Subject: Robotic fish for water surveys

Hello,

We are a five-person workshop that builds water-survey instruments to order. Reservoir operators, fish farms and nature parks ask us for a small unmanned underwater vehicle that looks and swims like a fish, because propellers catch weed and frighten the stock. We expect to sell about 20 a year, each to a different customer.

It should swim a stored route at 0.5 to 1 m/s for four hours per charge, in fresh water or the sea, down to 30 m (IP68). To follow the bed it must dive and climb at a slope of 1 in 3. Whenever it surfaces it should take its position and heading from satellites and report by radio. After a leak or a flat battery it must come up by itself, and a person at the waterside must be able to cut its power by hand.

It carries our survey sonar under the belly: 177 x 88 x 42 mm, 0.72 kg, 12 V, 5 W, RS-232, with four M4 threads in its top on a 147 x 18 mm rectangle. Some customers will fit another payload of up to 1 kg in the same space.

One person launches it, so it may weigh 11 kg at most, dry. On its stand, with the tail anywhere in its swing, it must fit a van shelf 1.2 m long, 350 mm wide and 650 mm high. Charging and reading out the data must not mean opening it.

We want to build one for €9,000 in parts and labour, without the sonar. There is no money for moulds, and the largest part our printer takes is about 400 x 350 x 350 mm.

Regards

**Design reasoning**

**What floats must weigh what it displaces**

The mass limit settles the hull before anything else. A fish about 826 mm long without its tail fin, 210 mm high and 124 mm wide encloses about 12.5 litres. If I keep all of that dry, the fish has to weigh 12.5 kg to submerge, and the limit is 11 kg. Its oval sides would also have to carry 3 bar. So I let the fish shape flood and put a round dry tube inside it. The fish then weighs about 9 kg and displaces slightly more.

The tube is 6061, 100 mm outside with a 2 mm wall. The skin leaves only a few millimetres beside it at the front cap. At 30 m the pressure is 0.3 MPa, and the hoop stress where the ends are bored to 97 mm is 0.3 x 50 / 1.5 = 10 MPa. Buckling decides the wall. Taken as an endless tube it collapses at 2 x 69,000 / 0.89 x (2/100)³ = 1.24 MPa, about 120 m. A 1.5 mm wall would bring that down to about 50 m. Each turned cap carries two O-rings.

**One joint, and a motor that can't stand up**

Two or three tail joints would swim more smoothly, but each needs another drive and more moving seals, and the price doesn't allow that. I use one joint and a thin PA12 crescent fin that bends a little.

For thrust I assume ±25° at 2 Hz, which peaks at 0.436 x 12.6 = 5.5 rad/s, or 315°/s. The fin has about 0.021 m² centred 125 mm behind the axis. Drag is about 0.5 x 1000 x 0.69² x 0.021 x 2 = 10 N, or 1.2 N m. Accelerating the water beside the fin takes about 1.4 N m, at another moment in the stroke. The sum is 2.6 N m at most. The 75 W motor with its 50:1 reducer gives 0.11 x 50 x 0.7 x 0.95 = 3.66 N m at the tail, which I rate at 3.6, with 8 N m peak and 720°/s.

Reducer, motor and encoder are 120 mm long, and the hull is 79 mm high at the tail axis. An upright motor doesn't fit, so it lies along the hull and a 1:1 mitre pair turns the drive upward. At the peak the teeth carry 8 / 0.0129 = 620 N, so I buy case-hardened gears of module 1.5.

The 316 tail shaft runs in two 6900 bearings and leaves its housing at top and bottom, each time through a lip seal backed by an O-ring and grease. These are the only moving seals in the fish. A milled fork with a screwed-on lower arm grips both shaft ends and reaches round the stern. Its starboard cheek is 3.5 mm thick. At rated torque the fin pushes with 3.6 / 0.125 = 29 N, which bends the cheek's root to 29 x 75 / 105 = 21 MPa, before the notch effect of its corner.

The controller stops the swing at 40° and metal stops it at 45°. The fin's tip is 207 mm from the axis, so at 45° it sweeps 293 mm in all. At 60° it would sweep 359 mm and miss the shelf. The stop is a lug under each hub. One lug alone takes 8000 / 14.5 = 550 N on about 10 mm², or 55 MPa.

**Diving without another hole in the hull**

Tilting side fins could steer the dive, but at 0.5 m/s 0.01 m² of fin lifts 1.25 N at best. On a 0.2 m lever that is 0.25 N m. Holding 1 in 3 takes about 0.3 N m, and the fins would need wet shafts. I slide the battery instead, inside the dry tube. About 1 kg moved 40 mm shifts the centre of gravity by 1 x 40 / 9 = 4.4 mm. With that centre an estimated 10.7 mm below the centre of buoyancy, the fish pitches about 22°.

The carriage has two acetal sliders on 6 mm rods. Holding it on that slope takes 4 N, and the Tr6 x 1 screw gives 60 N at 8 mm/s. The screw locks itself, so there is no brake. The battery's lead is coiled to follow the travel.

Rigid foam sits around the tube and steel sits low, so the fish hangs upright. Steel plates under the keel set the lift, at 49 g each in water. Six are fitted. Sea water adds 9.16 x 25 = 230 g of lift, which takes up to five more, and the bay holds eleven. A 1 kg payload in the sonar's space is 280 g heavier than the sonar, so all six come off. Plates in the chin set the pitch.

**A skin without moulds**

A mould for one side at, say, €8,000 would add €400 to each of a year's fish, and the other side needs its own. I print the skin in PA12, 2.5 mm thick, and paint it. A side with its stern would be 611 mm long, too much for the printer. Split at the stern it is 452 mm and goes in corner to corner. Stern halves and side fins are printed apart and bonded on.

Turned aluminium makes the tube, caps and housings, and the gear housing is milled. Frame rings, spine, keel, tray and weights are flat, so they are cut by laser with no tooling. So are the foam and the acrylic stand. The outer aluminium is anodised, and bare contact faces join frame, tube and housings to a zinc anode that is changed from outside.

**Leads, and staying closed**

Two bought satellite antennas sit on turrets 441.5 mm apart and give heading while the fish lies still. Under water a compass in the nose takes over, far from motor and battery. A whip aerial runs up the mast. Outside leads plug into potted fittings in the caps, and no lead crosses the tail joint.

Low on the port side are a charging socket and a nipple for vacuum-testing the seals. Pulling a magnetic key cuts the power. Beside the socket it would be about 0.2 m under water when the fish floats, and reaching for it there could tip someone in. So it sits in the port face of the dorsal fin, 26 mm higher than the tops of the satellite domes. The fin is 10 mm thick there and the switch 7 mm deep, with a flange inside the fin, so that it can't come out with the key. Data leaves by radio.

**Building and servicing it**

The gearbox, pinion housing and motor neck are joined first and bolted to the rear cap. The trim slide, battery and boards are built onto that cap and tested on the bench. Then the tube slides over, the front cap's single plug latches, and the cap closes. Spine and keel tie the caps together. Leads and foam go on, the sides close round them, and stern cover, mast, turrets, nose, belly unit and tail follow. Repairs inside the tube mean splitting the skin.

**Check against the request**

- Depth 30 m and IP68: the tube has a fourfold margin on paper, the connectors are rated 10 bar and the shaft seals 5 bar. The whole is to be tested.
- Stored route: not shown. Between fixes only compass, inertial unit and depth sensor guide the fish, so its drift must be worked out to set how often it surfaces.
- Speed: to be tested.
- Four hours: the 222 Wh pack allows 55 W on average. To be tested.
- Slope 1 in 3 (18°): about 22° by estimate in fresh water, and only about 19° in the sea, where five more plates hang low. Both are to be tested. With a 1 kg payload in the sea the estimate falls to about 17°, so there it is narrowly missed. The battery needs at least 46 mm of travel each way: tan 17° x 46 / 40 = 0.35, or about 19°, which is to be tested too. That makes tube, spine and keel 12 mm longer, and the nose ring's upper tab must make way for the front frame.
- Fresh and sea water: met, by changing keel plates: five more make 245 g against the sea's 230 g.
- Satellite position and heading at every surfacing: missed in waves. The spare lift is about 180 g, so the domes only just clear the water and a fix needs a calm surface. Leaving plates off gives more freeboard but makes diving harder. Smaller antennas must go on slender flooded stems, so that the same lift holds them higher; how high has to be tried in waves.
- Radio report: fitted, range to be tested, with the key's switch near both aerials.
- Coming up by itself: leak or low voltage stops the tail and the fish floats. Met while the leak stays below that same 180 g. For more it is missed: the leak alarm must release a drop weight from the belly ahead of the sonar, its mass to be worked out for a climb from 30 m. Keel plates must come off for it, because five more of them already cost 3° of pitch; what they can't make up (all of it with a 1 kg payload in fresh water) needs extra foam and more battery travel.
- Cutting power by hand: met once the fish is within reach. The key is in the dorsal fin, which stands out of calm water.
- Sonar mounting: met, with four M4 screws on 147 x 18 mm. Its 5 W is met by 12 V x 0.8 A = 9.6 W; the controller's RS-232 port has still to be specified. 1 kg payload: met if it displaces as much water as the sonar; a smaller one of that weight needs foam of its own.
- Mass: about 9 kg against 11 kg, to be weighed. It also lifts out some 4 litres of water, which must drain first.
- Shelf: met, at about 1,003 x 295 x 549 mm against 1,200 x 350 x 650 mm.
- Charging and readout while closed: met.
- Printer: met. A side, the largest part, lies at 41° and takes about 377 x 339 x 311 mm of the 400 x 350 x 350 mm.
- €9,000: not costed. Parts and labour must be priced before release. The mould-free skin, single joint, drawn tube and bought gears serve it.

The tail's end stop has no buffer, so a runaway hits metal. That blow at 720°/s, with the motor's inertia, must be worked out for stop and gears before release; if they can't take it, the hubs' recesses need buffers. Without power nothing holds the fin. Nothing trims roll except the low weight, so the list has to be worked out from the weights on both sides, and foam moved to cancel it.

I haven't yet drawn three of these changes into the model below: antennas, drop weight and longer travel. Drop weight and antennas hold up its release; the longer travel holds up fish that take a 1 kg payload, and all of them if the drop weight needs it.

design.py (build123d, millimetres) builds the pieces and their assembly, and ends with product, the parts list, where each made piece names the folder of its shop programs. Its other words: bodies: what moves as one, the first standing still; joins: how the copies of a body hold; joints: a tree, each at 0 in the pose drawn; stops: copies that meet at the end of a range; couples: gears, screws, belts and cables; cables: drawn only; order: each copy with the way it comes from, and how far; show: about six seconds of the product at work; in_place: wound, tied or threaded where it sits; yearly: how many are made in a year; spec: the ratings, loads, sizes and flows of such a product; drives: what moves each axis; tools: tool points with their payload; balances: it walks, flies, swims or balances; unit: two parts of one bought reducer or screw. Part 1 of 4:

FILE: design.py
"""FishBot: a robotic tuna with one driven tail joint, a sliding battery for pitch trim, and a flooded fairing over a dry tube."""

import functools
import math
from bisect import bisect

from build123d import *


# The fish's own frame: x forward from the tail axis, z up from the middle of the stern, y to port.
AXIS_H = 220  # the middle of the stern above the floor

# Skin
WALL = 2.5
SEAM = 0.4  # open joint round the nose and the stern cover
LAP, LAP_PLAY = 12, 0.3
HULL = [  # x, bottom, top, half width
    (-30, 0, 0, 0), (-18, -21, 21, 19), (0, -39, 40, 30), (20, -53, 55, 39), (50, -68, 71, 47), (90, -82, 84, 53),
    (130, -93, 91, 56), (200, -106, 96, 60), (300, -113, 96, 62), (400, -116, 93, 62), (480, -118, 87, 60),
    (580, -115, 69, 55), (650, -108, 54, 48), (700, -101, 42, 41), (750, -87, 24, 30), (780, -67, 1, 18), (796, -33, -33, 0)]
FULLNESS = 2.2  # of the sections; 2 is an ellipse
STERN_SEAM_X, NOSE_SEAM_X = 129, 581
DIAGONAL = 41  # the sides fit the printer only at this angle; the stern halves and side fins are printed apart and bonded on
TURRET_X = (78.5, 520)
TURRET_TOP = 107
TURRET = [(32, 47, 21, 3), (50, 48, 25, 3), (70, 49, 31, 3), (85, 49.5, 40, 2.4), (98, 49.5, 47.5, 2.05), (TURRET_TOP, 49.5, 49.5, 2)]  # z, half length, half width, fullness
DORSAL = [(180.5, 193), (209, 188), (232, 181), (256, 172), (270, 165), (279, 157), (286, 146), (294, 134), (304, 121), (317, 110), (332, 102), (347, 97), (362, 94)]  # x, z of its edge
DORSAL_RAYS = [[(178, 171), (228, 152), (280, 139)], [(178, 144), (228, 131), (286, 121)], [(178, 116), (230, 112), (284, 107)]]
SIDE_FIN_Z = -35
SIDE_FIN = [(36, 57), (74, 71), (126, 85), (165, 93), (203, 99), (241, 103), (262, 103), (273, 99), (281, 89), (293, 77), (312, 66), (336, 59)]  # x, y of its edge
SIDE_RAYS = [[(42, 45), (178, 61), (294, 69)], [(42, 48), (178, 68), (283, 80)], [(42, 51), (178, 76), (274, 90)], [(56, 59), (178, 85), (260, 98)]]
SIDE_FIN_PEGS, PEG_D, PEG_PLAY = (85, 180, 280), 6, 0.3  # x
PEG_SLOT_L = 8.5  # the middle peg places the fin; the outer ones lie in slots, which take up the scatter of the prints
RAY_W, RAY_DEPTH = 1.4, 0.6
SHELF_Z, STEP_X, FACET = 24, 9, (41, 26)  # the stern cover's shelf under the fork, the step before it, and the facet up to the turret: from z, slope in degrees

# Mast
MAST_X, MAST_FOOT_Z = 155, 96
MAST_CHORD, MAST_THICK, MAST_H = (36, 31), (17, 15), 201  # at the foot and at the head
MAST_FLANGE = (50, 22, 6)
MAST_SCREWS = [(x, y) for x in (-21.5, 21.5) for y in (-6.5, 6.5)]
WHIP_X, WHIP_D, WHIP_OUT = 5, 7, 32  # the aerial runs up the blade and stands out of its head
MAST_DRAIN = (-7, 5)  # x, diameter
MAST_VENT = (-6, 197, 3)  # x, z, diameter: to port at the top of the hollow, so that the blade floods
STUB_X, STUB_D, STUB_Z = 189, 7, (189, 211)
STUB_COLLAR = (6, -7, -4)  # on its stem, shut in between the two sides: diameter, from z, to z

# Turret rims and antennas
RIM_D, RIM_T, RIM_BOSS_D, RIM_H, RIM_BLEND = 104, 3, 76, 11, 3
RIM_SCREWS = [(x, y) for x in (-32, 32) for y in (-32, 32)]
RIM_PILOT_D, RIM_SEAT_D, RIM_FLOOR, RIM_HOLE_D = 78, 70, 3, 20
DOME_D, DOME_H = 75, 18
DOME_SCREW_R = 22
ANTENNA_STEM = 26  # brings the plug's nut out under the turret's foam

# Tail fin, from the middle of its root screws
FIN_X, FIN_DROP, FIN_DROOP = -61, 6, 7  # it hangs a little tail-down in the fork
FIN = [(0, -87, 9, 4.6), (25, -97, 4, 4.6), (50, -106, -8, 4.4), (75, -115, -28, 4), (100, -123, -57, 3.5), (120, -129, -88, 3), (133, -131, -112, 2.5), (138, -130, -124, 2.2)]  # span, trailing x, leading x, thickness
FIN_T, FIN_PAD, FIN_PAD_Z, FIN_PLATE_T = 5, (22, 38), -1.5, 3  # the flat root, clamped between the fork's cheek and a plate to port
FIN_SCREWS = [(FIN_X, -9), (FIN_X, 7)]
FIN_PEG, FIN_PEG_D = (FIN_X, -1), 4  # to port, in the plate: the fin seats only the right way up

# Screws and holes of the fairing: x, z
DORSAL_SCREWS = [(258, 156), (211, 105), (301, 107)]
SPINE_SCREWS = [(192, 77), (367, 81), (436, 79)]
KEEL_SCREWS = [(166, -88), (400, -102), (520, -102)]
RING_SCREWS = [(565, 60), (565, -101)]
COVER_LAP = (34, -6, 5)  # the lip under the stern cover's edge: from x, from z, to z
STERN_SCREW = (70, -62)
STERN_BLUNT = 0.6  # rounds the skin where it runs out at a slant round the gear housing's lower end
DORSAL_SEAT, CROSS_SEAT, BOSS_D = 2.5, 7, 10  # heads and nuts bear so far from the middle
DORSAL_ROOM = [(184, 80), (184, 180), (230, 171), (262, 159), (276, 140), (291, 117), (294, 80)]
TURRET_DRAINS = [(76, 66, 6), (484, 71, 4), (501, 68, 6), (524, 67, 6)]  # x, z, diameter
NOSE_SCREWS = [(587, 33), (587, -76)]
NOSE_PAD_D, NOSE_PAD_T, NOSE_BOSS = 8, 1.5, (15, 11)  # pads thicken the nose under its countersinks, and slide into slots over the ring's bosses
TIP_SCREW, TIP_SEAT = (-8.5, 20.8), 4  # x, y
LUG_SCREW, LUG_Z, LUG_T = (106, 18), 76, 4  # inside the rear turret
RIB_X, RIB_T, RIB_Y, RIB_H = (250, 470), 3, 34, 72
BELLY_DRAINS = (355, 480, 630, 725)  # x
TURRET_VENT_Z, DORSAL_VENT = 102, (195, 176)  # to port; they let the air out as the fairing floods
KEY_AT, KEY_Y, KEY_D, KEY_FLANGE_D = (224, 162), 5, 13, 16  # the magnetic key in the dorsal fin's port face, above the water when the fish floats; its switch's flange bears inside the fin
PANEL_AT = [(549, -66), (549, -94)]  # low on the port side the charging socket and the vacuum nipple, so that no day's work opens the fairing
PANEL_FLANGE, PANEL_BOSS = (16, 1.5), (20, 7)  # their flush flanges, and the bosses that their nuts bear on: diameter, depth

# Fork
SWING, STOP_SWING = 40, 45  # the controller's limit, and the metal stop behind it
FORK_T, FORK_SLOT_X = 12, -50
CHEEK_BLEND = 3  # at the root of the cheek, which bears the fin's bending: 30 MPa there at the rated torque
ARM_Z, ARM_T, ARM_PAD_D, ARM_BLEND = 37, 5, 27, 4
ARM_WAIST_X = -math.sqrt((ARM_PAD_D / 2 + ARM_BLEND) ** 2 - (FORK_T / 2 + ARM_BLEND) ** 2)  # where the pads' blends end
ARM_FLAT_X = -18  # where the arms leave their level
JAW_X, JAW_Z = (-32, -20), -22  # the half lap that takes the lower arm
JAW_SCREW = (-26.5, -27)
JAW_RELIEF = 0.3  # over the arm's tongue, so that only its shoulder bears
FORK_SHOULDER, FORK_BACK = (-34, 36), [(-57, 23), (-69, 1), (-56, -22)]  # x, z of its outer edge
FORK_THROAT, THROAT_BLEND = [(-27, -20), (-40.5, 8), (-31, 30), (-20, ARM_Z)], 7  # and of its inner edge, round the stern's tip
HUB_D, HUB_T, HUB_SCREW_R, HUB_SQUARE, HUB_PLAY = 32, 5, 8.5, 7, 0.05
SHAFT_SQUARE = HUB_SQUARE - HUB_PLAY
# The stop: a lug on each seal carrier meets the ends of a recess under its hub, flat on flat. One alone bears the peak torque at 55 MPa
STOP_R, STOP_HALF, STOP_H = 13, 20, 4.4  # the lug's inner radius, half its angle, and its height
STOP_WAY_R, STOP_WAY_DEPTH, STOP_WAY_CORNER = 11.4, 3.8, 1.6
PILOT_SEAT_D, PILOT_D, PILOT_H = 10, 9.95, 4.6

DRIVE_Z = -2  # the axis of motor and pressure tube
MODULE, TEETH, TOOTH_FACE, GEAR_BACK, GEAR_TOE = 1.5, 20, 6, 19, 12  # mitre gears; back and toe from the apex
HEX, HEX_CORNER_D, HEX_PLAY, HEX_SHORT = 11, 12.5, 0.08, 0.2  # each gear is bonded on a hexagon, whose flats bear 30 MPa at the rated torque and 65 at the peak
SHAFT_HEX = HEX - HEX_PLAY
TAIL_BEARING, PINION_BEARING = (10, 22, 6), (15, 28, 7)  # 6900 and 6902, clearance C3: bore, outside, width
SEAT_OVER = 0.01  # inner rings are pressed on m5 seats, up to a shoulder; outer rings slide into H7 bores
SHAFT_D, PINION_D, BEARING_SEAT_D, PINION_SEAT_D = (d + SEAT_OVER for d in (TAIL_BEARING[0], PINION_BEARING[0], TAIL_BEARING[1], PINION_BEARING[1]))
COLLAR_D, PINION_COLLAR_D, SLIP_D = 13.5, 17.5, 9.97  # magnet and coupling slip on
LAND_D, SHAFT_END_D, CONE_ANGLE = 9.94, 9.2, 20  # the seals' lands, plunge ground and then hard chromed; the lips pass clear of the squares and ride up a cone
KEY_W, KEY_L, KEYWAY_DEPTH = 3, 10, 1.8  # DIN 6885, under the coupling's clamps
SHIM_T = 0.3  # DIN 988: under the seal carriers for the tail shaft's end play, between the housings for the backlash
BOX_R, BOX_SIDE, BOX_Z, BOX_FRONT, BOX_FLANGE_T, BOX_FLANGE_W, BOX_BLEND = 18.5, (8, 19.5), 28, 30, 6, 61, 3.1
BOX_TOP_R, BOX_STEP_Z = 17, 17.5  # the round boss that stands out of the stern cover
BOX_ROOM_D, BOX_ROOM_Z, BOX_SLOT_H = 33.2, (-8, 15.5), 12  # the tail's gear comes in edgewise through the slot
BOX_BORE_D, BOX_BORE_DEPTH, BOX_THROAT_D, BOX_SHOULDER_D = 35, 17.7, 29, 20  # the lower bearing stops on the shoulder
BEARING_Z = DRIVE_Z + GEAR_BACK  # inner faces of the tail shaft's bearings
LAND_Z = BEARING_Z + TAIL_BEARING[2]
CARRIER_Z, CARRIER_H, CARRIER_SCREW_R = LAND_Z + SHIM_T, 7.7, 13.75
CARRIER_SCREW_ANGLES = (55, 135, 225, 305)  # uneven, so that the stop's lug can only face forward
SEAL_D, SEAL_W = 16, 4
ROD_GLAND, ROD_RING_D = (12.5, 1.1, 3.1), 9.5  # a second seal behind each lip, with grease between them: floor, from z, to z
HUB_Z = ARM_Z - HUB_T
TIE_SCREWS = [(y, z) for y in (-26, 26) for z in (-8, 8)]
PINION_BEARING_X = (GEAR_BACK, 34)
BELL_FLOOR_X = PINION_BEARING_X[1] + PINION_BEARING[2]
BELL_FRONT_X, BELL_D, BELL_WAIST_D, BELL_BORE_D, BELL_FLANGE_T = 89, 62, 47, 42, 5
DRAIN_W, DRAIN_R, SUMP_W, SUMP_Z = 3, 15, 12, -18  # what a seal lets in runs under the pinion's bearings to a leak probe
RETAINER_T, RETAINER_SCREW_R, ENCODER_T, ENCODER_SOCKET = 2.5, 18, 5, 4
COUPLING_X, COUPLING_D, COUPLING_HUB_L, COUPLING_DISC_L, TONGUE = 49.5, 30, 12, 9, (6, 3.8)  # Oldham; the tongues' width and height
COUPLING_END_X, CLAMP_SCREW = COUPLING_X + 2 * COUPLING_HUB_L + COUPLING_DISC_L, (4, -9.5, 6)
PINION_END_X, COUPLING_KEY_X = 61, (55, 77)
GUARD_BORE_D, GUARD_WALL, GUARD_COLLAR, GUARD_PLAY = 31.2, 1.4, 4.5, 0.4  # the sleeve that stands round the coupling
GUARD_LANE_W, GUARD_LANE_Z, GUARD_RIB_W = 3, 16.4, 7  # a lane in a rib above and below, each for one lead: its width and floor
MOTOR_X, MOTOR_PILOT_D, MOTOR_SCREW_R, MOTOR_SHAFT_L = 87, 21, 13, 16
GEARHEAD, MOTOR, MOTOR_ENCODER = (32, 48), (30, 60), (30, 12)  # diameter, length
NECK_D, NECK_BORE_D, NECK_FLANGE_D, NECK_FLANGE_T = 44, 37, 80, 6
NECK_FLATS, NECK_BOSS_D, NECK_BLEND = 34, 45, 6.5  # the flange is cut back to two wings, so that a socket spanner goes on each fitting of the cap
NECK_SCREWS = [(y, z) for y in (-33, 33) for z in (-12, 12)]
NECK_WAY, NECK_WAY_Z = (36.8, 3), 17.4  # a slot across the motor's pilot: the encoder's lead lies in its top, the probe's in its bottom, where water drains too
SPIGOT_PLAY = 0.05
SMALL_CORD, BIG_CORD, SQUEEZE = 1.5, 2.5, 0.2  # O-rings, drawn as they sit, stretched 1.5 to 3 per cent; their grooves are 4/3 of the cord wide

TUBE_D, TUBE_WALL, TUBE_SEAT_D, TUBE_SEAT_L, TUBE_X, TUBE_L = 100, 2, 97, 20, 155, 390  # for 30 m; it buckles at 120
CAP_FLANGE_T, CAP_PLATE_T, CAP_H, CAP_POCKET_D, CAP_GROOVES = 7, 12, 25, 86, (12.5, 19)
REAR_X, FRONT_X = TUBE_X - CAP_FLANGE_T, TUBE_X + TUBE_L + CAP_FLANGE_T  # the caps' outer faces
TUBE_MOUTH = (0.8, 2.4)  # the lead-in for the caps' O-rings: radial, axial
COAX, PORT_D = 8, 10  # threads of the coaxial fittings, and of all others
COAX_R, COAX_ANGLE = 33.5, 38  # the rear cap's three stand 22 apart, for a socket spanner of 17
COAX_Y, COAX_Z = (round(COAX_R * f(math.radians(COAX_ANGLE)), 1) for f in (math.sin, math.cos))
REAR_PORTS = {"antenna": (-COAX_Y, COAX_Z, COAX), "radio": (0, COAX_R, COAX), "wifi": (COAX_Y, COAX_Z, COAX), "sonar": (0, -33, PORT_D)}  # y, z, thread
FRONT_PORTS = {"antenna": (0, 33, COAX), "key": (24, -14, PORT_D), "compass": (0, 0, PORT_D), "charge": (23, 23, PORT_D), "depth": (-24, -14, PORT_D), "relief": (0, -28, PORT_D)}
PORT_HEAD, PORT_COLLAR, PORT_IN = 7, 3, 15  # a fitting's head outside the cap's face, the round collar under its hexagon, and its length inside
VALVE_L = 18  # of the relief valve, to its hose
COAX_PLUG, LEAD_PLUG, SOCKET_L = (6, 9, 13), (8, 11, 15), 5.5  # screwed watertight plugs: thread, diameter, length; and the length of their sockets
PLUG_NUT_L = 7  # their coupling nuts are hexagons of 8 and 10
FRAME_T, FRAME_BORE_D, FRAME_SCREW_R, FRAME_EAR_W = 3, 83, 45.5, 14
RAIL_T, RAIL_HOLE_D = 6, 4.5  # the wide holes take up the scatter of the long prints
SPINE_Z, KEEL_Z = (49, 68), (-76, -53)
KEEL_WINDOWS, KEEL_WINDOW_H = [(315, 420), (435, 505)], 10
RAIL_SCREW_Z = (54, 63, -59, -70)
PYLON_SCREWS = [(166, -110), (297, -122)]  # x, z
# A zinc anode on the keel, flush in the belly and changed from outside. Its seat is bare, and so are the faces where keel, rings, caps, tube and housings meet
ANODE_X, ANODE_Z, ANODE, ANODE_SEAT = 332, -106, (20, 8), 4.5  # diameter, height; its screw's head bears so far from the keel

# Buoyancy: foam high and steel low, so that the fish hangs level and upright, and just floats
# Plates under the keel set the lift, and plates in the chin the pitch. The counts are for fresh water and the sonar.
# Both stacks are held by nylon prints, so that their steel touches no aluminium.
FOAM_T, THIN_FOAM_T, FOAM_GAP = 25, 15, 0.8
BACK_FOAM_X, BELLY_FOAM_X, SHOULDER_FOAM_X, BILGE_FOAM_X = (150, 498), (150, 505), (150, 490), (150, 505)
COLLAR_X, COLLAR_REACH = (58, 84, 99.5, 124.5), (56, 66)  # aft faces of the slices round the drive
CABLE_LANES, JOINT_LANES = (14, 8), (12, 0.2)  # the leads pass between the forward slices, above and below
PLUG_BAY = [(CABLE_LANES[0], 52), (27, 32), (27, 16), (CABLE_LANES[1], 16)]  # y, z: the room in them for the rear cap's plugs
FOAM_TIE_X, FOAM_TIE = 110, (3.6, 1.1)  # the two foremost are only tied on, between the neck's collar and its screws, and come off to bare these plugs
HOUSING_FOAM_X, HOUSING_FOAM_Z, HOUSING_FOAM_T = 37.5, 16.5, 20
KEY_WAYS, KEY_WAY_D = [(y, z + DRIVE_Z) for y, z in NECK_SCREWS if y > 0], 5  # through the glued slices, for the key of the neck's screws
TURRET_FOAM_D, TURRET_FOAM_T, TURRET_FOAM_BORE, HEAD_ROOM_D = 72, 20, 16, 7
NOSE_FOAM_X, NOSE_FOAM_Z, NOSE_WEB_T = (613, 715), -25, 2
BALLAST_X, BALLAST_TOP, BALLAST_WALL = 700, -48, 9
BALLAST_T, BALLAST_COUNT, FINE_T, FINE_COUNT = 5, 7, 1, 6
BALLAST_STUDS, BALLAST_STUD_L, BALLAST_STUD_SUNK = [(-14, -62), (14, -62)], 60, 6
KEEL_WEIGHT_X, KEEL_WEIGHT, KEEL_WEIGHT_COUNT = 230, (90, 26, 3), 6  # 49 g each in water; the bay over the pylon takes eleven
KEEL_STUDS, KEEL_STUD_L, KEEL_STUD_SUNK, BAY_PLAY, BAY_FLOOR = (-25, 25), 43, 5, 1, -116
COMPASS, COMPASS_EARS, COMPASS_Z = (16, 14, 10), (24, 3), -37  # in the nose, far from motor and battery; its screws' spacing and its ears' thickness

# Chassis and pitch trim, with y and z from the tube's axis
BULKHEAD_D, BULKHEAD_T, BULKHEAD_X, DECK_Z = 95, 6, (195, 456), 20
POSTS = [(-37, 2), (37, 2), (-22, -28), (22, -28)]
RODS, ROD_D, ROD_SEAT_D, ROD_SEAT = [(-38, -10), (38, -10)], 6, 6.02, 3
TRAVEL, BUFFER_L = 40, 8
BATTERY, BATTERY_Z, BATTERY_R = (64, 43, 145), -6.5, 11  # 6S2P of 21700 cells
SLIDER_D, SLIDER_T, SLIDER_TOP, SLIDER_POCKET, SLIDER_WINDOW_D = 90, 12, 17.5, 7, 30
CUSHION_T, CUSHION_GIVE = 3, 1  # foam at both ends of the battery
BATTERY_SEAT = SLIDER_T - SLIDER_POCKET + CUSHION_T - CUSHION_GIVE  # from a slider's outer face
SLIDER_X = BULKHEAD_X[0] + BULKHEAD_T + BUFFER_L + TRAVEL  # the carriage's aft face
CARRIAGE_L = BATTERY[2] + 2 * BATTERY_SEAT
TIE_BARS, TIE_BAR_D = [(-37.5, 9), (37.5, 9)], 6
LEAD_Z, LEAD_D, LEAD_PITCH, LEAD_L, NUT_D, NUT_SCREW_Y = -35.5, 6, 1, 107, 10, 9
TRIM_BEARING = (4, 13, 5)  # 624
MOUNT_L, MOUNT_SCREWS, TRIM_SCREW_Y, TRIM_MOTOR = 20, [(-15, -34), (15, -34)], 7.5, (20, 42)
LIMIT_Y, LIMIT_Z, MAGNET_SEAT = 26, 3, (6.1, 3)
LEAK_Z = -44.7
WINDOW, WINDOW_Z = (38, 32), -7
WINDOW_R, GUIDE_WALL, GUIDE_FLANGE, GUIDE_L, GUIDE_PLAY = 10, 1.5, 2, 30, 0.3  # the sleeve in which the battery's coiled lead slides
COIL_R, COIL_TURNS, COIL_END_X, CORE_D = 11.5, 4, 499, 3.2
GRIP, GRIP_GROOVE, GRIP_PITCH = (6.5, 21, 4.5), (6.8, 2.8), 14  # a bar at each end of the coil squeezes both cores by an eighth; its screws' spacing
LEDGE_Z, LEDGE_T = WINDOW_Z - COIL_R - GRIP_GROOVE[1] / 2, 6  # the bars' seats: one on the carriage, one on the sleeve
GUIDE_GRIP_Y, ANCHOR_T, ANCHOR_EAR_W, ANCHOR_SCREWS = -16.75, 3, 8, [(-19, -33), (19, -33)]
TRAY_X, TRAY_W, TRAY_T, TRAY_SCREW_Y = (192, 480), 76, 2, 32
TRAY_END_X, TRAY_END_W = 518, 50  # the tray's narrow front, beside which the leads come up
TIE_HOLE = (473, -28.5)  # of the cable tie that holds the battery's lead on the tray
STANDOFF_L, BOARD_T, BOARD_CORNER = 6, 1.6, 3
BOARD_Z = DECK_Z + STANDOFF_L
DRIVER_X, DRIVER = 226, (46, 42, 14)
POWER_X, POWER_BOARD = 305, (60, 56)
CONTROL_X, CONTROL_BOARD = 413, (100, 56)
RECEIVER_X, RECEIVER = 488, (40, 42, 11)
# The front cap's plug hangs under the tray's end, in the middle of the tube's mouth, with its release lever below
LOOM_SOCKET, LOOM_PLUG, LOOM_NOSE, LOOM_LEVER = (14, 18, 8), (10, 16, 7), (6, 15, 5), (7, 1.2)
LOOM_EARS, LOOM_SCREWS = (9, 32, 5), [(-4.5, -12.5), (-4.5, 12.5)]
POWER_SOCKETS = {"battery": (30, -10), "driver": (-35.6, -10), "control": (14, 19), "key": (0, 19), "charge": (-13, 19)}
CONTROL_SOCKETS = {"power": (-33, 19), "driver": (-19, 19), "encoder": (-5, 19), "sonar": (9, 19), "fore limit": (21, 19), "receiver": (34, 19), "aft limit": (-34, -19),
                   "service": (-21, -19), "drive leak": (-10.5, -19), "aft leak": (-3, -19), "depth": (6, -19), "fore leak": (18, -19), "trim": (32, -19), "radio": (-44, 7), "wifi": (3, 5), "compass": (45.5, 6)}

# Belly unit
PYLON_X, PYLON_W, PYLON_TAIL_W = (84, 313), 32, 42
PYLON_TAIL_Z, PYLON_CHIN_Z = -151, -142
SONAR_X, SONAR_TOP = (112, 289), -122
SONAR = [(64, 29), (78, 36), (88, 42)]  # width and depth: aft, middle, forward
SONAR_SCREWS = [(x, y) for x in (136, 283) for y in (-9, 9)]
SONAR_LEAD_X, SONAR_BOSS, PYLON_WELL = 120, 2, (98, 130, 24)  # the sonar's socket, and the well that goes over its plug: from x, to x, width
PLUG_PLAY = 1.5  # of the holes that a plug passes

# Cradle
CRADLE_X, CRADLE_T, PAD_T, PAD_GIVE, MORTISE_PLAY = (52, 579), 10, 4.5, 0.6, 0.3
PAD_RELIEF = (0, 0, 0.3, 1.2, 1.8)  # from the keel line up: the pads bear below, and stand clear of the steep flanks
CRADLE_FOOT, CRADLE_WAIST = (79, 6), (38, 72)  # y, height
CRADLE_HORN = [(64, 152, 172), (78, 150, 178)]  # rear and front plate: y, heights of the horn's shoulder and of its tip
BEAM_Z, TENON = (12, 52), (20, 44)  # from, to

PITCH = {2.5: 0.45, 3: 0.5, 4: 0.7, 5: 0.8, 6: 1, 8: 1.25, 10: 1.5}
CLEAR, SNUG = {2.5: 2.9, 3: 3.4, 4: 4.5}, 3.2  # ISO 273: medium, and fine for M3

# ---------------------------------------------------------------- Smooth bodies


def between(keys, rows, key):
    """The row at key, on a smooth curve through the rows."""
    k = min(max(bisect(keys, key) - 1, 0), len(keys) - 2)

    def slopes(i):
        a, b = max(i - 1, 0), min(i + 1, len(keys) - 1)
        before, after = [[(v - u) / (keys[q] - keys[p]) for u, v in zip(rows[p], rows[q])] for p, q in ((a, a + 1), (b - 1, b))]
        w = (keys[b] - keys[i]) / (keys[b] - keys[a])
        return [u * w + v * (1 - w) for u, v in zip(before, after)]

    h = keys[k + 1] - keys[k]
    t = (key - keys[k]) / h
    return [(1 + 2 * t) * (1 - t) ** 2 * a + t * (1 - t) ** 2 * h * p + t * t * (3 - 2 * t) * b + t * t * (t - 1) * h * q
            for a, b, p, q in zip(rows[k], rows[k + 1], slopes(k), slopes(k + 1))]


def along(rows, count):
    """So many rows at even steps along the curve that the first two columns draw."""
    keys = [0]
    for a, b in zip(rows, rows[1:]):
        keys.append(keys[-1] + math.dist(a[:2], b[:2]))
    return [between(keys, rows, keys[-1] * k / (count - 1)) for k in range(count)]


def hull_row(x, wall=0):
    """Bottom, top and half width at x, so far inside the skin. The rows are spaced by an angle, which rounds both ends."""
    def sizes(at):
        angle = lambda v: math.acos(max(min(1 - 2 * (v - HULL[0][0]) / (HULL[-1][0] - HULL[0][0]), 1), -1))
        return between([angle(r[0]) for r in HULL], [r[1:] for r in HULL], angle(at))

    if not wall:
        return sizes(x)
    near = [(sizes(x + wall * math.sin(k * math.pi / 24)), wall * math.cos(k * math.pi / 24)) for k in range(-12, 13)]
    return max(s[0] + w for s, w in near), min(s[1] - w for s, w in near), min(s[2] - w for s, w in near)


def hull_y(x, z, wall=0):
    bottom, top, half = hull_row(x, wall)
    return half * max(1 - abs((2 * z - top - bottom) / (top - bottom)) ** FULLNESS, 0) ** (1 / FULLNESS)


def hull_z(x, y, way, wall=0):
    bottom, top, half = hull_row(x, wall)
    return (top + bottom) / 2 + way * (top - bottom) / 2 * max(1 - abs(y / half) ** FULLNESS, 0) ** (1 / FULLNESS)


def oval(centre, long, wide, n, whole):
    """A full oval about centre with the half axes long and wide (vectors), or its half on the side of wide."""
    turns = [k * math.pi / 10 for k in range(11)]
    reach = [(abs(math.cos(t)) ** n + abs(math.sin(t)) ** n) ** (-1 / n) for t in turns]
    halves = [Edge.make_spline([centre + long * r * math.cos(t) + side * r * math.sin(t) for t, r in zip(turns, reach)], [side, -side], parameters=turns, scale=False) for side in (wide, -wide)]
    return Wire([halves[0], halves[1] if whole else Edge.make_line(centre - long, centre + long)])


@functools.cache
def hull_body(wall=0, whole=False):
    """The starboard half of the hull, or the whole, so far inside the skin."""
    first, last = HULL[0][0] + wall + 0.1, HULL[-1][0] - wall - 0.1
    start = math.acos(1 - 0.2 / (last - first + 0.2))
    angles = [start + (math.pi - 2 * start) * (k / 35 - 0.08 * math.sin(2 * math.pi * k / 35)) for k in range(36)]
    sections = []
    for x in ((first + last) / 2 - (last - first + 0.2) / 2 * math.cos(a) for a in angles):
        bottom, top, half = hull_row(x, wall)
        sections.append(oval(Vector(x, 0, (top + bottom) / 2), Vector(0, 0, (top - bottom) / 2), Vector(0, -half, 0), FULLNESS, whole))
    return Solid.make_loft(sections)


def turret_body(x, wall=0, whole=False):
    """A turret's neck: round under its rim, and drawn in at the sides to meet the narrow back."""
    rows = along(TURRET, 9)
    rows[-1][0] -= 1.2 * wall
    return Solid.make_loft([oval(Vector(x, 0, z), Vector(long - wall, 0, 0), Vector(0, 1.2 * wall - wide, 0), n, whole) for z, long, wide, n in rows])


def blade_side(root, out, across, height, edge, flare, sunk):
    """One face of a fin in section: a round edge, a flank, and a flare into the hull. Gives its two curves and where they end."""
    r, point = min(edge, height / 3), lambda a, o: root + across * a + out * o
    fade = height / (height + 12)
    nose = Edge.make_bezier(point(0, height), point(0.6 * edge, height), point(edge, height - 0.4 * r), point(edge, height - r))
    flank = Edge.make_bezier(point(edge, height - r), point(edge, 0.4 * height), point(edge + 2, 0.05 * height), point(edge + 3, -0.1 * sunk * fade), point(flare, -sunk))
    return [nose, flank], point(flare, -sunk)


def dorsal_body():
    sections = []
    for x, z in along(DORSAL, 26):
        root = Vector(x, 0, hull_row(x)[1] - 3)
        curves, foot = blade_side(root, Vector(0, 0, 1), Vector(0, -1, 0), z - root.Z, 5, 24, 8)
        sections.append(Wire([*curves, *Wire.make_polygon([foot, (x, 0, foot.Z), (x, 0, z)], close=False).edges()]))
    return Solid.make_loft(sections)


def side_fin_body():
    sections = []
    for x, y in along(SIDE_FIN, 32):
        root = Vector(x, 3 - hull_y(x, SIDE_FIN_Z), SIDE_FIN_Z)
        falls_away = 1.3 * (hull_y(x, SIDE_FIN_Z) - hull_y(x, SIDE_FIN_Z - 15))
        (upper, top), (lower, bottom) = [blade_side(root, Vector(0, -1, 0), Vector(0, 0, way), y + root.Y, 3, 15, sunk) for way, sunk in ((1, 2), (-1, 2 + falls_away))]
        sections.append(Wire([*upper, *Wire.make_polygon([top, (x, -12, top.Z), (x, -12, bottom.Z), bottom], close=False).edges(), *lower]))
    return Solid.make_loft(sections)


def rayed(fin, rays, plane, depth):
    """The fin with its ray grooves in the face that looks along the plane's normal."""
    with BuildSketch(plane) as lines:
        for ray in rays:
            SlotArc(Edge.make_three_point_arc(*ray), RAY_W)
    bars = [Solid.extrude(face, plane.z_dir * depth) for face in lines.sketch.faces()]
    return fin.cut(*[bar.cut(fin.translate(plane.z_dir * -RAY_DEPTH)) for bar in bars])


def block(x0, x1, y0, y1, z0, z1):
    return Solid.make_box(x1 - x0, y1 - y0, z1 - z0, Plane((x0, y0, z0)))


def rod(d, start, end):
    return Solid.make_cylinder(d / 2, (Vector(end) - Vector(start)).length, Plane(start, z_dir=Vector(end) - Vector(start)))


def tail_blade():
    """The upper lobe of the tail fin."""
    rows = along([(z, lead, trail, t) for z, trail, lead, t in FIN], 16)
    return Solid.make_loft([oval(Vector((lead + trail) / 2, 0, z), Vector((lead - trail) / 2, 0, 0), Vector(0, -t / 2, 0), 2.6, True) for z, lead, trail, t in rows])


def on_skin(x, z, side):
    """A plane on the skin at x and z, its x forward and its normal outward. side: -1 starboard, 1 port."""
    slope_x, slope_z = hull_y(x + 0.5, z) - hull_y(x - 0.5, z), hull_y(x, z + 0.5) - hull_y(x, z - 0.5)
    return Plane((x, side * hull_y(x, z), z), x_dir=(1, side * slope_x, 0), z_dir=(-slope_x, side, -slope_z))


# ---------------------------------------------------------------- Features

DOWN, UP = (Align.CENTER, Align.CENTER, Align.MAX), (Align.CENTER, Align.CENTER, Align.MIN)
SIDE = Plane((0, 0, 0), x_dir=(1, 0, 0), z_dir=(0, -1, 0))  # x and z, seen from starboard


def circle_of(radius, count, first):
    return [(radius * math.cos(a), radius * math.sin(a)) for a in (math.radians(first + 360 * k / count) for k in range(count))]


def grid(length, width):
    return [(x, y) for x in (-length / 2, length / 2) for y in (-width / 2, width / 2)]


def hole(d, depth):
    """A hole down from each of the current locations."""
    Cylinder(d / 2, depth, align=DOWN, mode=Mode.SUBTRACT)


def tapped(d, depth):
    """A blind thread, drilled two pitches deeper."""
    hole(d, depth)
    hole(d - PITCH[d], depth + 2 * PITCH[d])


def countersunk(d, depth):
    hole(CLEAR[d], depth)
    Cone(CLEAR[d] / 2, 1.12 * d, 1.12 * d - CLEAR[d] / 2, align=DOWN, mode=Mode.SUBTRACT)


def stepped(start, *steps, edge=0.4, ends=None, bore=False):
    """A turned contour as (radius, z), from steps (diameter, to z), with each outer corner chamfered. ends: (radial, axial) chamfer at both ends."""
    way, points = 1 if bore else -1, []
    for k, (d, end) in enumerate(steps):
        for z, other, inward in ((start, k - 1, 1), (end, k + 1, -1)):
            last = not 0 <= other < len(steps)
            across, length = ends[inward < 0] if last and ends else (edge, edge)
            across = across if last else min(across, way * (steps[other][0] - d) / 2)
            points += [(d / 2 + way * across, z), (d / 2, z + inward * length)][::inward] if across > 0 else [(d / 2, z)]
        start = end
    return list(dict.fromkeys((round(r, 4), round(z, 4)) for r, z in points))


def turned(outside, bore=None):
    """The half section between two contours, to revolve about Z."""
    with BuildSketch(Plane.XZ) as half:
        Polygon(*(bore or [(0, outside[0][1]), (0, outside[-1][1])])[::-1], *outside, align=None)
    return half.sketch


def gland(bore_d, z, cord):
    """An O-ring's groove in a spigot for that bore: diameter of its floor, from z, to z."""
    half = round(cord * 2 / 3, 2)
    return bore_d - 2 * cord * (1 - SQUEEZE), z - half, z + half


def groove(floor_d, z0, z1):
    return turned([(floor_d / 2 + 3, z0), (floor_d / 2 + 3, z1)], [(floor_d / 2, z0), (floor_d / 2, z1)])


def waist(floor_d, z0, z1):
    return turned([(FAR, z0), (FAR, z1)], [(floor_d / 2, z0), (floor_d / 2, z1)])


def keyway(shaft_d, z):
    """The seat of a parallel key on the +Y side of a shaft."""
    with BuildSketch(Plane((0, shaft_d / 2 - KEYWAY_DEPTH, z), x_dir=(0, 0, 1), z_dir=(0, 1, 0))) as seat:
        SlotOverall(KEY_L, KEY_W)
    return seat.sketch


def flats(z, across=SHAFT_HEX):
    """What is milled away round a hexagon."""
    with BuildSketch(Plane.XY.offset(z)) as waste:
        Circle(across)
        RegularPolygon(across / 2, 6, major_radius=False, mode=Mode.SUBTRACT)
    return waste.sketch


def sector(inner, outer, start, end, corner, z):
    """Part of a ring between two angles, its corners rounded."""
    arcs = [[(r * math.cos(math.radians(a)), r * math.sin(math.radians(a))) for a in (start, (start + end) / 2, end)] for r in (inner, outer)]
    with BuildSketch(Plane.XY.offset(z)) as face:
        with BuildLine():
            for arc in arcs:
                ThreePointArc(*arc)
            for k in (0, 2):
                Line(arcs[0][k], arcs[1][k])
        make_face()
        fillet(face.vertices(), corner)
    return face.sketch


SQUARE, LEAD_IN, BROKEN = (0, 0), (0.5, 1.4), (0.4, 0.4)

# ---------------------------------------------------------------- Fairing

FAR = 300
KEY_PLANE = Plane((KEY_AT[0], KEY_Y, KEY_AT[1]), x_dir=(1, 0, 0), z_dir=(0, 1, 0))
NOSE_PLANES = [on_skin(x, z, side).offset(-0.15) for side in (-1, 1) for x, z in NOSE_SCREWS]
PANEL_PLANES = [on_skin(*at, 1).offset(-0.5) for at in PANEL_AT]
NOSE_INSERT = WALL + NOSE_PAD_T + LAP_PLAY  # under the screw's head
SIDE_SCREWS = SPINE_SCREWS + KEEL_SCREWS + RING_SCREWS
CROSS_SCREWS = [*SIDE_SCREWS, STERN_SCREW]
LINING, LAP_FACE = 2 * WALL + LAP_PLAY, WALL + LAP_PLAY  # the inside and the outside of a lap, from the skin


def rim_bosses(x):
    return [rod(9, (x + u, v, TURRET_TOP - 9), (x + u, v, TURRET_TOP)) for u, v in RIM_SCREWS]


def rim_holes(x):
    return [rod(RIM_PILOT_D + 0.6, (x, 0, TURRET_TOP - 12), (x, 0, FAR)), *[rod(5, (x + u, v, TURRET_TOP - 7.5), (x + u, v, FAR)) for u, v in RIM_SCREWS]]


def turret_vent(x):
    return rod(4, (x, 0, TURRET_VENT_Z), (x, FAR, TURRET_VENT_Z))


def ballast_bay():
    """The room for the keel's plates. It opens through the belly, and the pylon, which carries them, shuts it."""
    x, y = KEEL_WEIGHT[0] / 2 + BAY_PLAY, KEEL_WEIGHT[1] / 2 + BAY_PLAY
    return block(KEEL_WEIGHT_X - x, KEEL_WEIGHT_X + x, -y, y, BAY_FLOOR, KEEL_Z[0])


def peg_holes(spots):
    """A round hole for the side fin's middle peg, and slots along the hull for the outer ones."""
    with BuildPart() as p:
        for x in spots:
            with BuildSketch(SIDE.offset(hull_y(x, SIDE_FIN_Z) - 8)):
                with Locations((x, SIDE_FIN_Z)):
                    Circle((PEG_D + PEG_PLAY) / 2) if x == SIDE_FIN_PEGS[1] else SlotOverall(PEG_SLOT_L, PEG_D + PEG_PLAY)
            extrude(amount=FAR)
    return list(p.part.solids())


def pockets(side, screws, seat):
    """Round pockets for the cross screws' heads to starboard, hexagons for their nuts to port."""
    with BuildPart() as p:
        with BuildSketch(*[Plane((x, side * seat, z), x_dir=(1, 0, 0), z_dir=(0, side, 0)) for x, z in screws]):
            Circle(3.2) if side < 0 else RegularPolygon(2.9, 6, major_radius=False)
        extrude(amount=45)
    return p.part.solids()


@functools.cache
def side_shell():
    """The starboard side from stern seam to nose seam, with half the dorsal fin and half the front turret."""
    with BuildPart() as room:
        add(hull_body(WALL))
        add(turret_body(TURRET_X[1], WALL))
        add([rod(BOSS_D, (x, -RAIL_T / 2, z), (x, -FAR, z)) for x, z in SIDE_SCREWS], mode=Mode.SUBTRACT)
        add([block(x, x + RIB_T, -FAR, -RIB_Y, DRIVE_Z - RIB_H / 2, DRIVE_Z + RIB_H / 2).cut(rod(TUBE_D + 0.6, (0, 0, DRIVE_Z), (FRONT_X, 0, DRIVE_Z))) for x in RIB_X], mode=Mode.SUBTRACT)
        add([*rim_bosses(TURRET_X[1]), rod(9, (MAST_X + MAST_SCREWS[2][0], MAST_SCREWS[2][1], MAST_FOOT_Z - 7), (MAST_X + MAST_SCREWS[2][0], MAST_SCREWS[2][1], FAR))], mode=Mode.SUBTRACT)
    with BuildPart() as p:
        add(hull_body())
        add(turret_body(TURRET_X[1]))
        add(rayed(dorsal_body(), DORSAL_RAYS, SIDE, 20))
        add(block(STERN_SEAM_X - 1, DORSAL[0][0] + 1, -MAST_FLANGE[1] / 2 - 0.5, 0, 80, MAST_FOOT_Z))  # the mast's step
        add(room.part, mode=Mode.SUBTRACT)
        add(block(STERN_SEAM_X, NOSE_SEAM_X, -FAR, 1, -FAR, FAR), mode=Mode.INTERSECT)
        with BuildSketch(SIDE):
            Polygon(*DORSAL_ROOM[::-1], align=None)
            with Locations(*DORSAL_SCREWS):
                Circle(5.5, mode=Mode.SUBTRACT)
        extrude(amount=2.2, both=True, mode=Mode.SUBTRACT)
        add([rod(CLEAR[3], (x, 1, z), (x, -FAR, z)) for x, z in SIDE_SCREWS + DORSAL_SCREWS], mode=Mode.SUBTRACT)
        add(rim_holes(TURRET_X[1]) + peg_holes(SIDE_FIN_PEGS[1:]), mode=Mode.SUBTRACT)
        add([rod(d, (x, 0, z), (x, -FAR, z)) for x, z, d in TURRET_DRAINS[1:]] + [rod(6, (x, 0, -90), (x, 0, -FAR)) for x in BELLY_DRAINS[:2]], mode=Mode.SUBTRACT)
        add([block(x - 7.5, x + 7.5, -RAIL_T / 2 - 0.3, 1, -FAR, -94) for x, _ in PYLON_SCREWS] + [ballast_bay()], mode=Mode.SUBTRACT)
        add(rod(ANODE[0] + 2, (ANODE_X, 0, ANODE_Z + 1), (ANODE_X, 0, -FAR)), mode=Mode.SUBTRACT)
        with Locations(*[(MAST_X + x, y, MAST_FOOT_Z) for x, y in MAST_SCREWS if y < 0]):
            hole(4, 16)
        for x, d in ((WHIP_X, COAX_PLUG[1] + PLUG_PLAY), MAST_DRAIN):
            with Locations((MAST_X + x, 0, MAST_FOOT_Z)):
                hole(d, 16)
        with Locations((STUB_X, 0, STUB_Z[0] + 6)):
            hole(STUB_D + 0.4, 6)
            hole(4.2, 20)
        with Locations((STUB_X, 0, STUB_Z[0] + STUB_COLLAR[2] + 0.2)):
            hole(STUB_COLLAR[0] + 0.4, STUB_COLLAR[2] - STUB_COLLAR[1] + 0.4)
    return p.part


def make_starboard_side():
    with BuildPart() as side:
        add(side_shell())
        add(pockets(-1, SIDE_SCREWS, CROSS_SEAT) + pockets(-1, DORSAL_SCREWS, DORSAL_SEAT), mode=Mode.SUBTRACT)
    with BuildPart() as p:
        add(side.part.rotate(Axis.Z, DIAGONAL))
    return p.part


def make_port_side():
    with BuildPart() as side:
        add(side_shell().mirror(Plane.XZ))
        add(pockets(1, SIDE_SCREWS, CROSS_SEAT) + pockets(1, DORSAL_SCREWS, DORSAL_SEAT), mode=Mode.SUBTRACT)
        with Locations(KEY_PLANE.offset(3)):
            hole(KEY_D + 0.4, 16)
        with Locations(*[plane.offset(-1) for plane in PANEL_PLANES]):
            Cylinder(PANEL_BOSS[0] / 2, PANEL_BOSS[1] - 1, align=DOWN)
        with Locations(*[plane.offset(3) for plane in PANEL_PLANES]):
            hole(PANEL_FLANGE[0] + 0.4, PANEL_FLANGE[1] + 3)
            hole(PORT_D + 0.4, PANEL_BOSS[1] + 3)
        add([turret_vent(TURRET_X[1]), rod(2.5, (DORSAL_VENT[0], 0, DORSAL_VENT[1]), (DORSAL_VENT[0], FAR, DORSAL_VENT[1]))], mode=Mode.SUBTRACT)
    with BuildPart() as p:
        add(side.part.rotate(Axis.Z, -DIAGONAL))
    return p.part


@functools.cache
def stern_shell():
    """The lower stern to starboard. Its hoop is bonded into the side and carries the stern cover."""
    hoop = block(STERN_SEAM_X - LAP, STERN_SEAM_X + LAP, -FAR, 1, -FAR, FAR).fuse(block(COVER_LAP[0], STERN_SEAM_X, -FAR, 1, *COVER_LAP[1:])).clean()
    with BuildPart() as room:
        add(hull_body(WALL))
        add(hoop.cut(hull_body(LINING, True)), mode=Mode.SUBTRACT)
        add(rod(2 * BOX_R + 5, (0, 0, -BOX_Z - 0.6), (0, 0, -FAR)), mode=Mode.SUBTRACT)  # closes the skin round the gear housing's lower end
        add(rod(BOSS_D, (STERN_SCREW[0], 1, STERN_SCREW[1]), (STERN_SCREW[0], -FAR, STERN_SCREW[1])), mode=Mode.SUBTRACT)
        add(rod(BOSS_D, (TIP_SCREW[0], -TIP_SCREW[1], -9), (TIP_SCREW[0], -TIP_SCREW[1], 1)), mode=Mode.SUBTRACT)
    with BuildPart() as p:
        add(hull_body())
        add(room.part, mode=Mode.SUBTRACT)
        laps = hoop & hull_body(LAP_FACE, True)
        add(block(-FAR, 3 * FAR, -FAR, 1, -FAR, FAR).cut(block(-FAR, STERN_SEAM_X, -FAR, 1, -FAR, 0)).cut(laps), mode=Mode.SUBTRACT)
        add(block(STERN_SEAM_X - LAP + 1, STERN_SEAM_X - 4, -LUG_SCREW[1] - 5, -LUG_SCREW[1] + 6, LUG_Z - 7, FAR) & hull_body(LINING - 1, True))
        add(block(LUG_SCREW[0] - 5, STERN_SEAM_X - LAP + 1, -LUG_SCREW[1] - 5, -LUG_SCREW[1] + 6, LUG_Z - 7, LUG_Z))
        add([rod(2 * BOX_R + 1, (0, 0, -FAR), (0, 0, FAR)), rod(LEAD_PLUG[1] + PLUG_PLAY, (SONAR_LEAD_X, 0, -70), (SONAR_LEAD_X, 0, -FAR)), *peg_holes(SIDE_FIN_PEGS[:1])], mode=Mode.SUBTRACT)
        add(rod(CLEAR[3], (STERN_SCREW[0], 1, STERN_SCREW[1]), (STERN_SCREW[0], -FAR, STERN_SCREW[1])), mode=Mode.SUBTRACT)
        with Locations((LUG_SCREW[0], -LUG_SCREW[1], LUG_Z)):
            hole(4, 7)
        with Locations((TIP_SCREW[0], -TIP_SCREW[1], 0)):
            hole(3.5, 6)
        mouth = p.edges().filter_by(lambda e: abs(math.hypot(e.center().X, e.center().Y) - BOX_R - 0.5) < 0.05)
        fillet(mouth.sort_by(SortBy.LENGTH)[-1], STERN_BLUNT)
    return p.part


def make_starboard_stern():
    with BuildPart() as p:
        add(stern_shell())
        add(pockets(-1, [STERN_SCREW], CROSS_SEAT), mode=Mode.SUBTRACT)
    return p.part


def make_port_stern():
    with BuildPart() as p:
        add(stern_shell().mirror(Plane.XZ))
        add(pockets(1, [STERN_SCREW], CROSS_SEAT), mode=Mode.SUBTRACT)
    return p.part


@functools.cache
def make_starboard_fin():
    with BuildPart() as p:
        add(rayed(side_fin_body(), [[(x, -y) for x, y in ray] for ray in SIDE_RAYS], Plane.XY.offset(SIDE_FIN_Z), 12))
        add(hull_body(0, True).translate((0, -0.1, 0)), mode=Mode.SUBTRACT)
        add([rod(PEG_D, (x, 4 - hull_y(x, SIDE_FIN_Z), SIDE_FIN_Z), (x, -4 - hull_y(x, SIDE_FIN_Z), SIDE_FIN_Z)) for x in SIDE_FIN_PEGS])
    return p.part


def make_port_fin():
    with BuildPart() as p:
        add(make_starboard_fin().mirror(Plane.XZ))
    return p.part


def make_nose_ring():
    """The lap under the nose seam. Two cross screws hold its tabs between the sides."""
    start = NOSE_SEAM_X - 7
    with BuildPart() as room:
        add(hull_body(LINING, True))
        add([rod(NOSE_BOSS[0], p.origin, p.offset(-NOSE_BOSS[1]).origin) for p in NOSE_PLANES], mode=Mode.SUBTRACT)
    with BuildPart() as p:
        add(hull_body(LAP_FACE, True) & block(start, NOSE_SEAM_X + LAP, -FAR, FAR, -FAR, FAR))
        add(room.part, mode=Mode.SUBTRACT)
        for x, z in RING_SCREWS:
            add(block(x - 5, start + 6, -RAIL_T / 2, RAIL_T / 2, *sorted((z - math.copysign(5, z), math.copysign(FAR, z)))) & hull_body(LAP_FACE + 0.6, True))
        add([rod(CLEAR[3], (x, -RAIL_T, z), (x, RAIL_T, z)) for x, z in RING_SCREWS], mode=Mode.SUBTRACT)
        with BuildSketch(*NOSE_PLANES):
            SlotCenterPoint((LAP, 0), (0, 0), NOSE_PAD_D + 2 * LAP_PLAY)
        extrude(amount=-NOSE_INSERT, mode=Mode.SUBTRACT)
        with Locations(*NOSE_PLANES):
            hole(4, NOSE_BOSS[1] + 1)
    return p.part


def notched_hull(wall=0):
    """The hull, so far inside the skin, with what its back lacks behind the turret: a shelf, a step, and a facet that runs into the turret's neck."""
    slope, end = math.radians(FACET[1]), TURRET_X[0] - 15
    facet = [(x, FACET[0] + (x - STEP_X) * math.tan(slope) - wall / math.cos(slope)) for x in (STEP_X + wall, end)]
    with BuildPart() as p:
        add(hull_body(wall, True))
        with BuildSketch(SIDE):
            Polygon((-FAR, SHELF_Z - wall), (STEP_X + wall, SHELF_Z - wall), *facet, (end, FAR), (-FAR, FAR), align=None)
        extrude(amount=FAR, both=True, mode=Mode.SUBTRACT)
    return p.part.fix()

def make_stern_cover():
    x = TURRET_X[0]
    tips = [(TIP_SCREW[0], way * TIP_SCREW[1]) for way in (-1, 1)]
    with BuildPart() as room:
        add(notched_hull(WALL))
        add(turret_body(x, WALL, True))
        add(rod(2 * BOX_TOP_R + 5, (0, 0, SHELF_Z - WALL - 1), (0, 0, FAR)), mode=Mode.SUBTRACT)  # closes the skin round the gear housing's boss
        add([*rim_bosses(x), *[rod(9, (*at, -1), (*at, FAR)) for at in tips]], mode=Mode.SUBTRACT)
        add([block(LUG_SCREW[0] - 6, STERN_SEAM_X - LAP - 1, y, y + 40, LUG_Z, LUG_Z + LUG_T) for y in (LUG_SCREW[1] - 6, 6 - LUG_SCREW[1] - 40)], mode=Mode.SUBTRACT)
    with BuildPart() as p:
        add(notched_hull())
        add(turret_body(x, 0, True))
        add(room.part, mode=Mode.SUBTRACT)
        add(block(-FAR, STERN_SEAM_X - SEAM, -FAR, FAR, SEAM, FAR).fuse(*[rod(6.5, (*at, 0), (*at, 1)) for at in tips]), mode=Mode.INTERSECT)
        add(rod(2 * BOX_R + 1, (0, 0, -FAR), (0, 0, BOX_STEP_Z + 0.5)), mode=Mode.SUBTRACT)
        add([rod(2 * BOX_TOP_R + 1, (0, 0, 0), (0, 0, FAR)), *rim_holes(x), turret_vent(x)], mode=Mode.SUBTRACT)
        add([rod(d, (at, -FAR, z), (at, FAR, z)) for at, z, d in TURRET_DRAINS[:1]], mode=Mode.SUBTRACT)
        with Locations(*[(*at, TIP_SEAT + 40) for at in tips]):
            hole(5, 40)
            hole(CLEAR[2.5], 50)
        with Locations(*[(LUG_SCREW[0], way * LUG_SCREW[1], LUG_Z + LUG_T) for way in (-1, 1)]):
            hole(CLEAR[3], LUG_T)
    return p.part.fix()


COMPASS_SCREWS = [(way * COMPASS_EARS[0] / 2, COMPASS_Z) for way in (-1, 1)]


def make_nose():
    lug = COMPASS_EARS[0] / 2 + 5
    with BuildPart() as room:
        add(hull_body(WALL, True))
        add(block(BALLAST_X, BALLAST_X + BALLAST_WALL, -FAR, FAR, -FAR, BALLAST_TOP), mode=Mode.SUBTRACT)  # a wall for the trim weights
        add(block(BALLAST_X, BALLAST_X + BALLAST_WALL, -lug, lug, BALLAST_TOP - 1, COMPASS_Z + COMPASS[1] / 2), mode=Mode.SUBTRACT)  # and its lug for the compass
        add(block(*NOSE_FOAM_X, -NOSE_WEB_T / 2, NOSE_WEB_T / 2, NOSE_FOAM_Z, FAR), mode=Mode.SUBTRACT)  # a web for the foam
        add([rod(NOSE_PAD_D, p.origin, p.offset(-WALL - NOSE_PAD_T).origin) for p in NOSE_PLANES], mode=Mode.SUBTRACT)
    with BuildPart() as p:
        add(hull_body(0, True))
        add(room.part, mode=Mode.SUBTRACT)
        add(block(-FAR, NOSE_SEAM_X + SEAM, -FAR, FAR, -FAR, FAR), mode=Mode.SUBTRACT)
        add([rod(6, (x, 0, -80), (x, 0, -FAR)) for x in BELLY_DRAINS[2:]], mode=Mode.SUBTRACT)
        add([rod(d, (BALLAST_X, y, z), (BALLAST_X + 7.5, y, z)) for d, spots in ((5, BALLAST_STUDS), (4, COMPASS_SCREWS)) for y, z in spots], mode=Mode.SUBTRACT)
        with Locations(*NOSE_PLANES):
            countersunk(3, 5)
            Cylinder(3.36, 2, align=UP, mode=Mode.SUBTRACT)
    return p.part


def mast_body(wall, start):
    """The blade, with its head rounded off."""
    top, r = MAST_H - wall, 6 - wall
    levels = [(start, 0), (top - r, 0)] + [(top - r + r * math.sin(a), r * (1 - math.cos(a))) for a in (math.radians(d) for d in (22, 45, 67, 86))]
    half = lambda size, z, less: (size[0] + (size[1] - size[0]) * z / MAST_H) / 2 - wall - less
    rings = [oval(Vector(0, 0, z), Vector(half(MAST_CHORD, z, less), 0, 0), Vector(0, half(MAST_THICK, z, 0.7 * less), 0), 3.2, True) for z, less in levels]
    return Solid.make_loft(rings[:2], ruled=True).fuse(Solid.make_loft(rings[1:]))


def make_mast():
    with BuildPart() as p:
        with BuildSketch():
            RectangleRounded(*MAST_FLANGE[:2], 3)
        extrude(amount=MAST_FLANGE[2])
        add(mast_body(0, 1))
        add(mast_body(WALL, 12), mode=Mode.SUBTRACT)
        with Locations((WHIP_X, 0, MAST_H)):
            hole(WHIP_D + 0.4, MAST_H)
        with Locations((MAST_DRAIN[0], 0, 14)):  # lets powder and water out
            hole(MAST_DRAIN[1], 14)
        add(rod(MAST_VENT[2], (MAST_VENT[0], 0, MAST_VENT[1]), (MAST_VENT[0], FAR, MAST_VENT[1])), mode=Mode.SUBTRACT)
        with Locations(*[(x, y, MAST_FLANGE[2]) for x, y in MAST_SCREWS]):
            hole(CLEAR[3], MAST_FLANGE[2])
    return p.part


RIM_OUT = stepped(-2, (RIM_PILOT_D, 0), (RIM_D, RIM_T), (RIM_BOSS_D, RIM_H), edge=0.5)
RIM_BORE = stepped(-2, (RIM_HOLE_D, RIM_FLOOR), (RIM_SEAT_D, RIM_H), bore=True)
DOME_SCREWS = circle_of(DOME_SCREW_R, 3, 0)


def make_turret_rim():
    with BuildPart() as p:
        revolve(turned(RIM_OUT, RIM_BORE), Axis.Z)
        fillet(p.edges().filter_by(GeomType.CIRCLE).filter_by(lambda e: abs(e.radius - RIM_BOSS_D / 2) + abs(e.arc_center.Z - RIM_T) < 0.1), RIM_BLEND)
        with Locations(*[(x, y, RIM_T) for x, y in RIM_SCREWS]):
            hole(CLEAR[4], RIM_T + 2)
        with Locations(*[(x, y, RIM_FLOOR) for x, y in DOME_SCREWS]):
            hole(CLEAR[3], RIM_FLOOR + 2)
    return p.part


def make_sonar_pylon():
    x0, x1 = PYLON_X
    with BuildPart() as p:
        with BuildSketch(SIDE):
            Polygon((x0 + 8, -70), (x0 + 8, SONAR_TOP), (SONAR_X[1] + 1, SONAR_TOP), (SONAR_X[1] + 1, PYLON_CHIN_Z), (x1 - 14, PYLON_CHIN_Z), (x1, -118), (x1, -70), align=None)
        extrude(amount=PYLON_W / 2, both=True)
        fillet(p.edges().filter_by(lambda e: e.center().X > x1 - 10 and abs(e.center().Y) > 1 and e.center().Z < -71), 4)
        with BuildPart() as tail:
            add(block(x0, SONAR_X[0] - 1, -PYLON_TAIL_W / 2, PYLON_TAIL_W / 2, PYLON_TAIL_Z, -60))
            fillet(tail.edges(), 6)
        add(hull_body(0, True).translate((0, 0, -0.4)), mode=Mode.SUBTRACT)
        add([block(x - 7.5, x + 7.5, -RAIL_T / 2 - 0.15, RAIL_T / 2 + 0.15, z - 7.5, 0) for x, z in PYLON_SCREWS], mode=Mode.SUBTRACT)
        with BuildSketch(SIDE):
            with Locations(*PYLON_SCREWS):
                Circle(CLEAR[4] / 2)
        extrude(amount=PYLON_W, both=True, mode=Mode.SUBTRACT)
        with Locations(*[(x, y, SONAR_TOP + 44) for x, y in SONAR_SCREWS]):
            hole(8.2, 40)
            hole(CLEAR[4], 44)
        with BuildSketch(Plane.XY.offset(SONAR_TOP)):
            with Locations((sum(PYLON_WELL[:2]) / 2, 0)):
                RectangleRounded(PYLON_WELL[1] - PYLON_WELL[0], PYLON_WELL[2], 6)
        extrude(amount=-SONAR_TOP, mode=Mode.SUBTRACT)
        add(ballast_bay(), mode=Mode.SUBTRACT)
        with Locations(*[(KEEL_WEIGHT_X + x, 0, BAY_FLOOR) for x in KEEL_STUDS]):
            hole(4, BAY_FLOOR - SONAR_TOP)
    return p.part


# ---------------------------------------------------------------- Tail

FIN_PLACE = Location((FIN_X, 0, -FIN_DROP), (0, -FIN_DROOP, 0))
HUB_SCREWS = circle_of(HUB_SCREW_R, 3, 180)
ARM_TOP = ARM_Z + ARM_T
LAP_TOP = JAW_Z - 0.5
JAW_FOOT = [(JAW_X[0], -32), (ARM_FLAT_X, -ARM_TOP)]  # the lower arm's slope


def make_tail_fin():
    own, root = FIN_PLACE.inverse(), FORK_SLOT_X - CHEEK_BLEND - 0.2
    pad = (own * Pos(root - FIN_PAD[0] / 2, 0, FIN_PAD_Z)).position
    with BuildPart() as p:
        add(tail_blade())
        mirror(about=Plane.XY)
        with BuildSketch(SIDE):
            with Locations((pad.X + 0.5, pad.Z)):
                Ellipse(FIN_PAD[0] / 2, FIN_PAD[1] / 2, rotation=-FIN_DROOP)
        extrude(amount=FIN_T / 2, both=True)
        add(block(root, 0, -FAR, FAR, -FAR, FAR).moved(own), mode=Mode.SUBTRACT)
        add(rod(FIN_PEG_D, (FIN_PEG[0], 0, FIN_PEG[1]), (FIN_PEG[0], FIN_T / 2 + FIN_PLATE_T - 0.5, FIN_PEG[1])).moved(own))
        add([rod(CLEAR[3], (x, -FIN_T, z), (x, FIN_T, z)).moved(own) for x, z in FIN_SCREWS], mode=Mode.SUBTRACT)
    return p.part


def arm_plan():
    """An arm from above: the round pad on its hub, blended into the fork's thickness."""
    with BuildSketch() as plan:
        Circle(ARM_PAD_D / 2)
        Rectangle(80, FORK_T, align=(Align.MAX, Align.CENTER))
        fillet(plan.vertices().filter_by(lambda v: -ARM_PAD_D < v.X < 0), ARM_BLEND)
    return plan.sketch
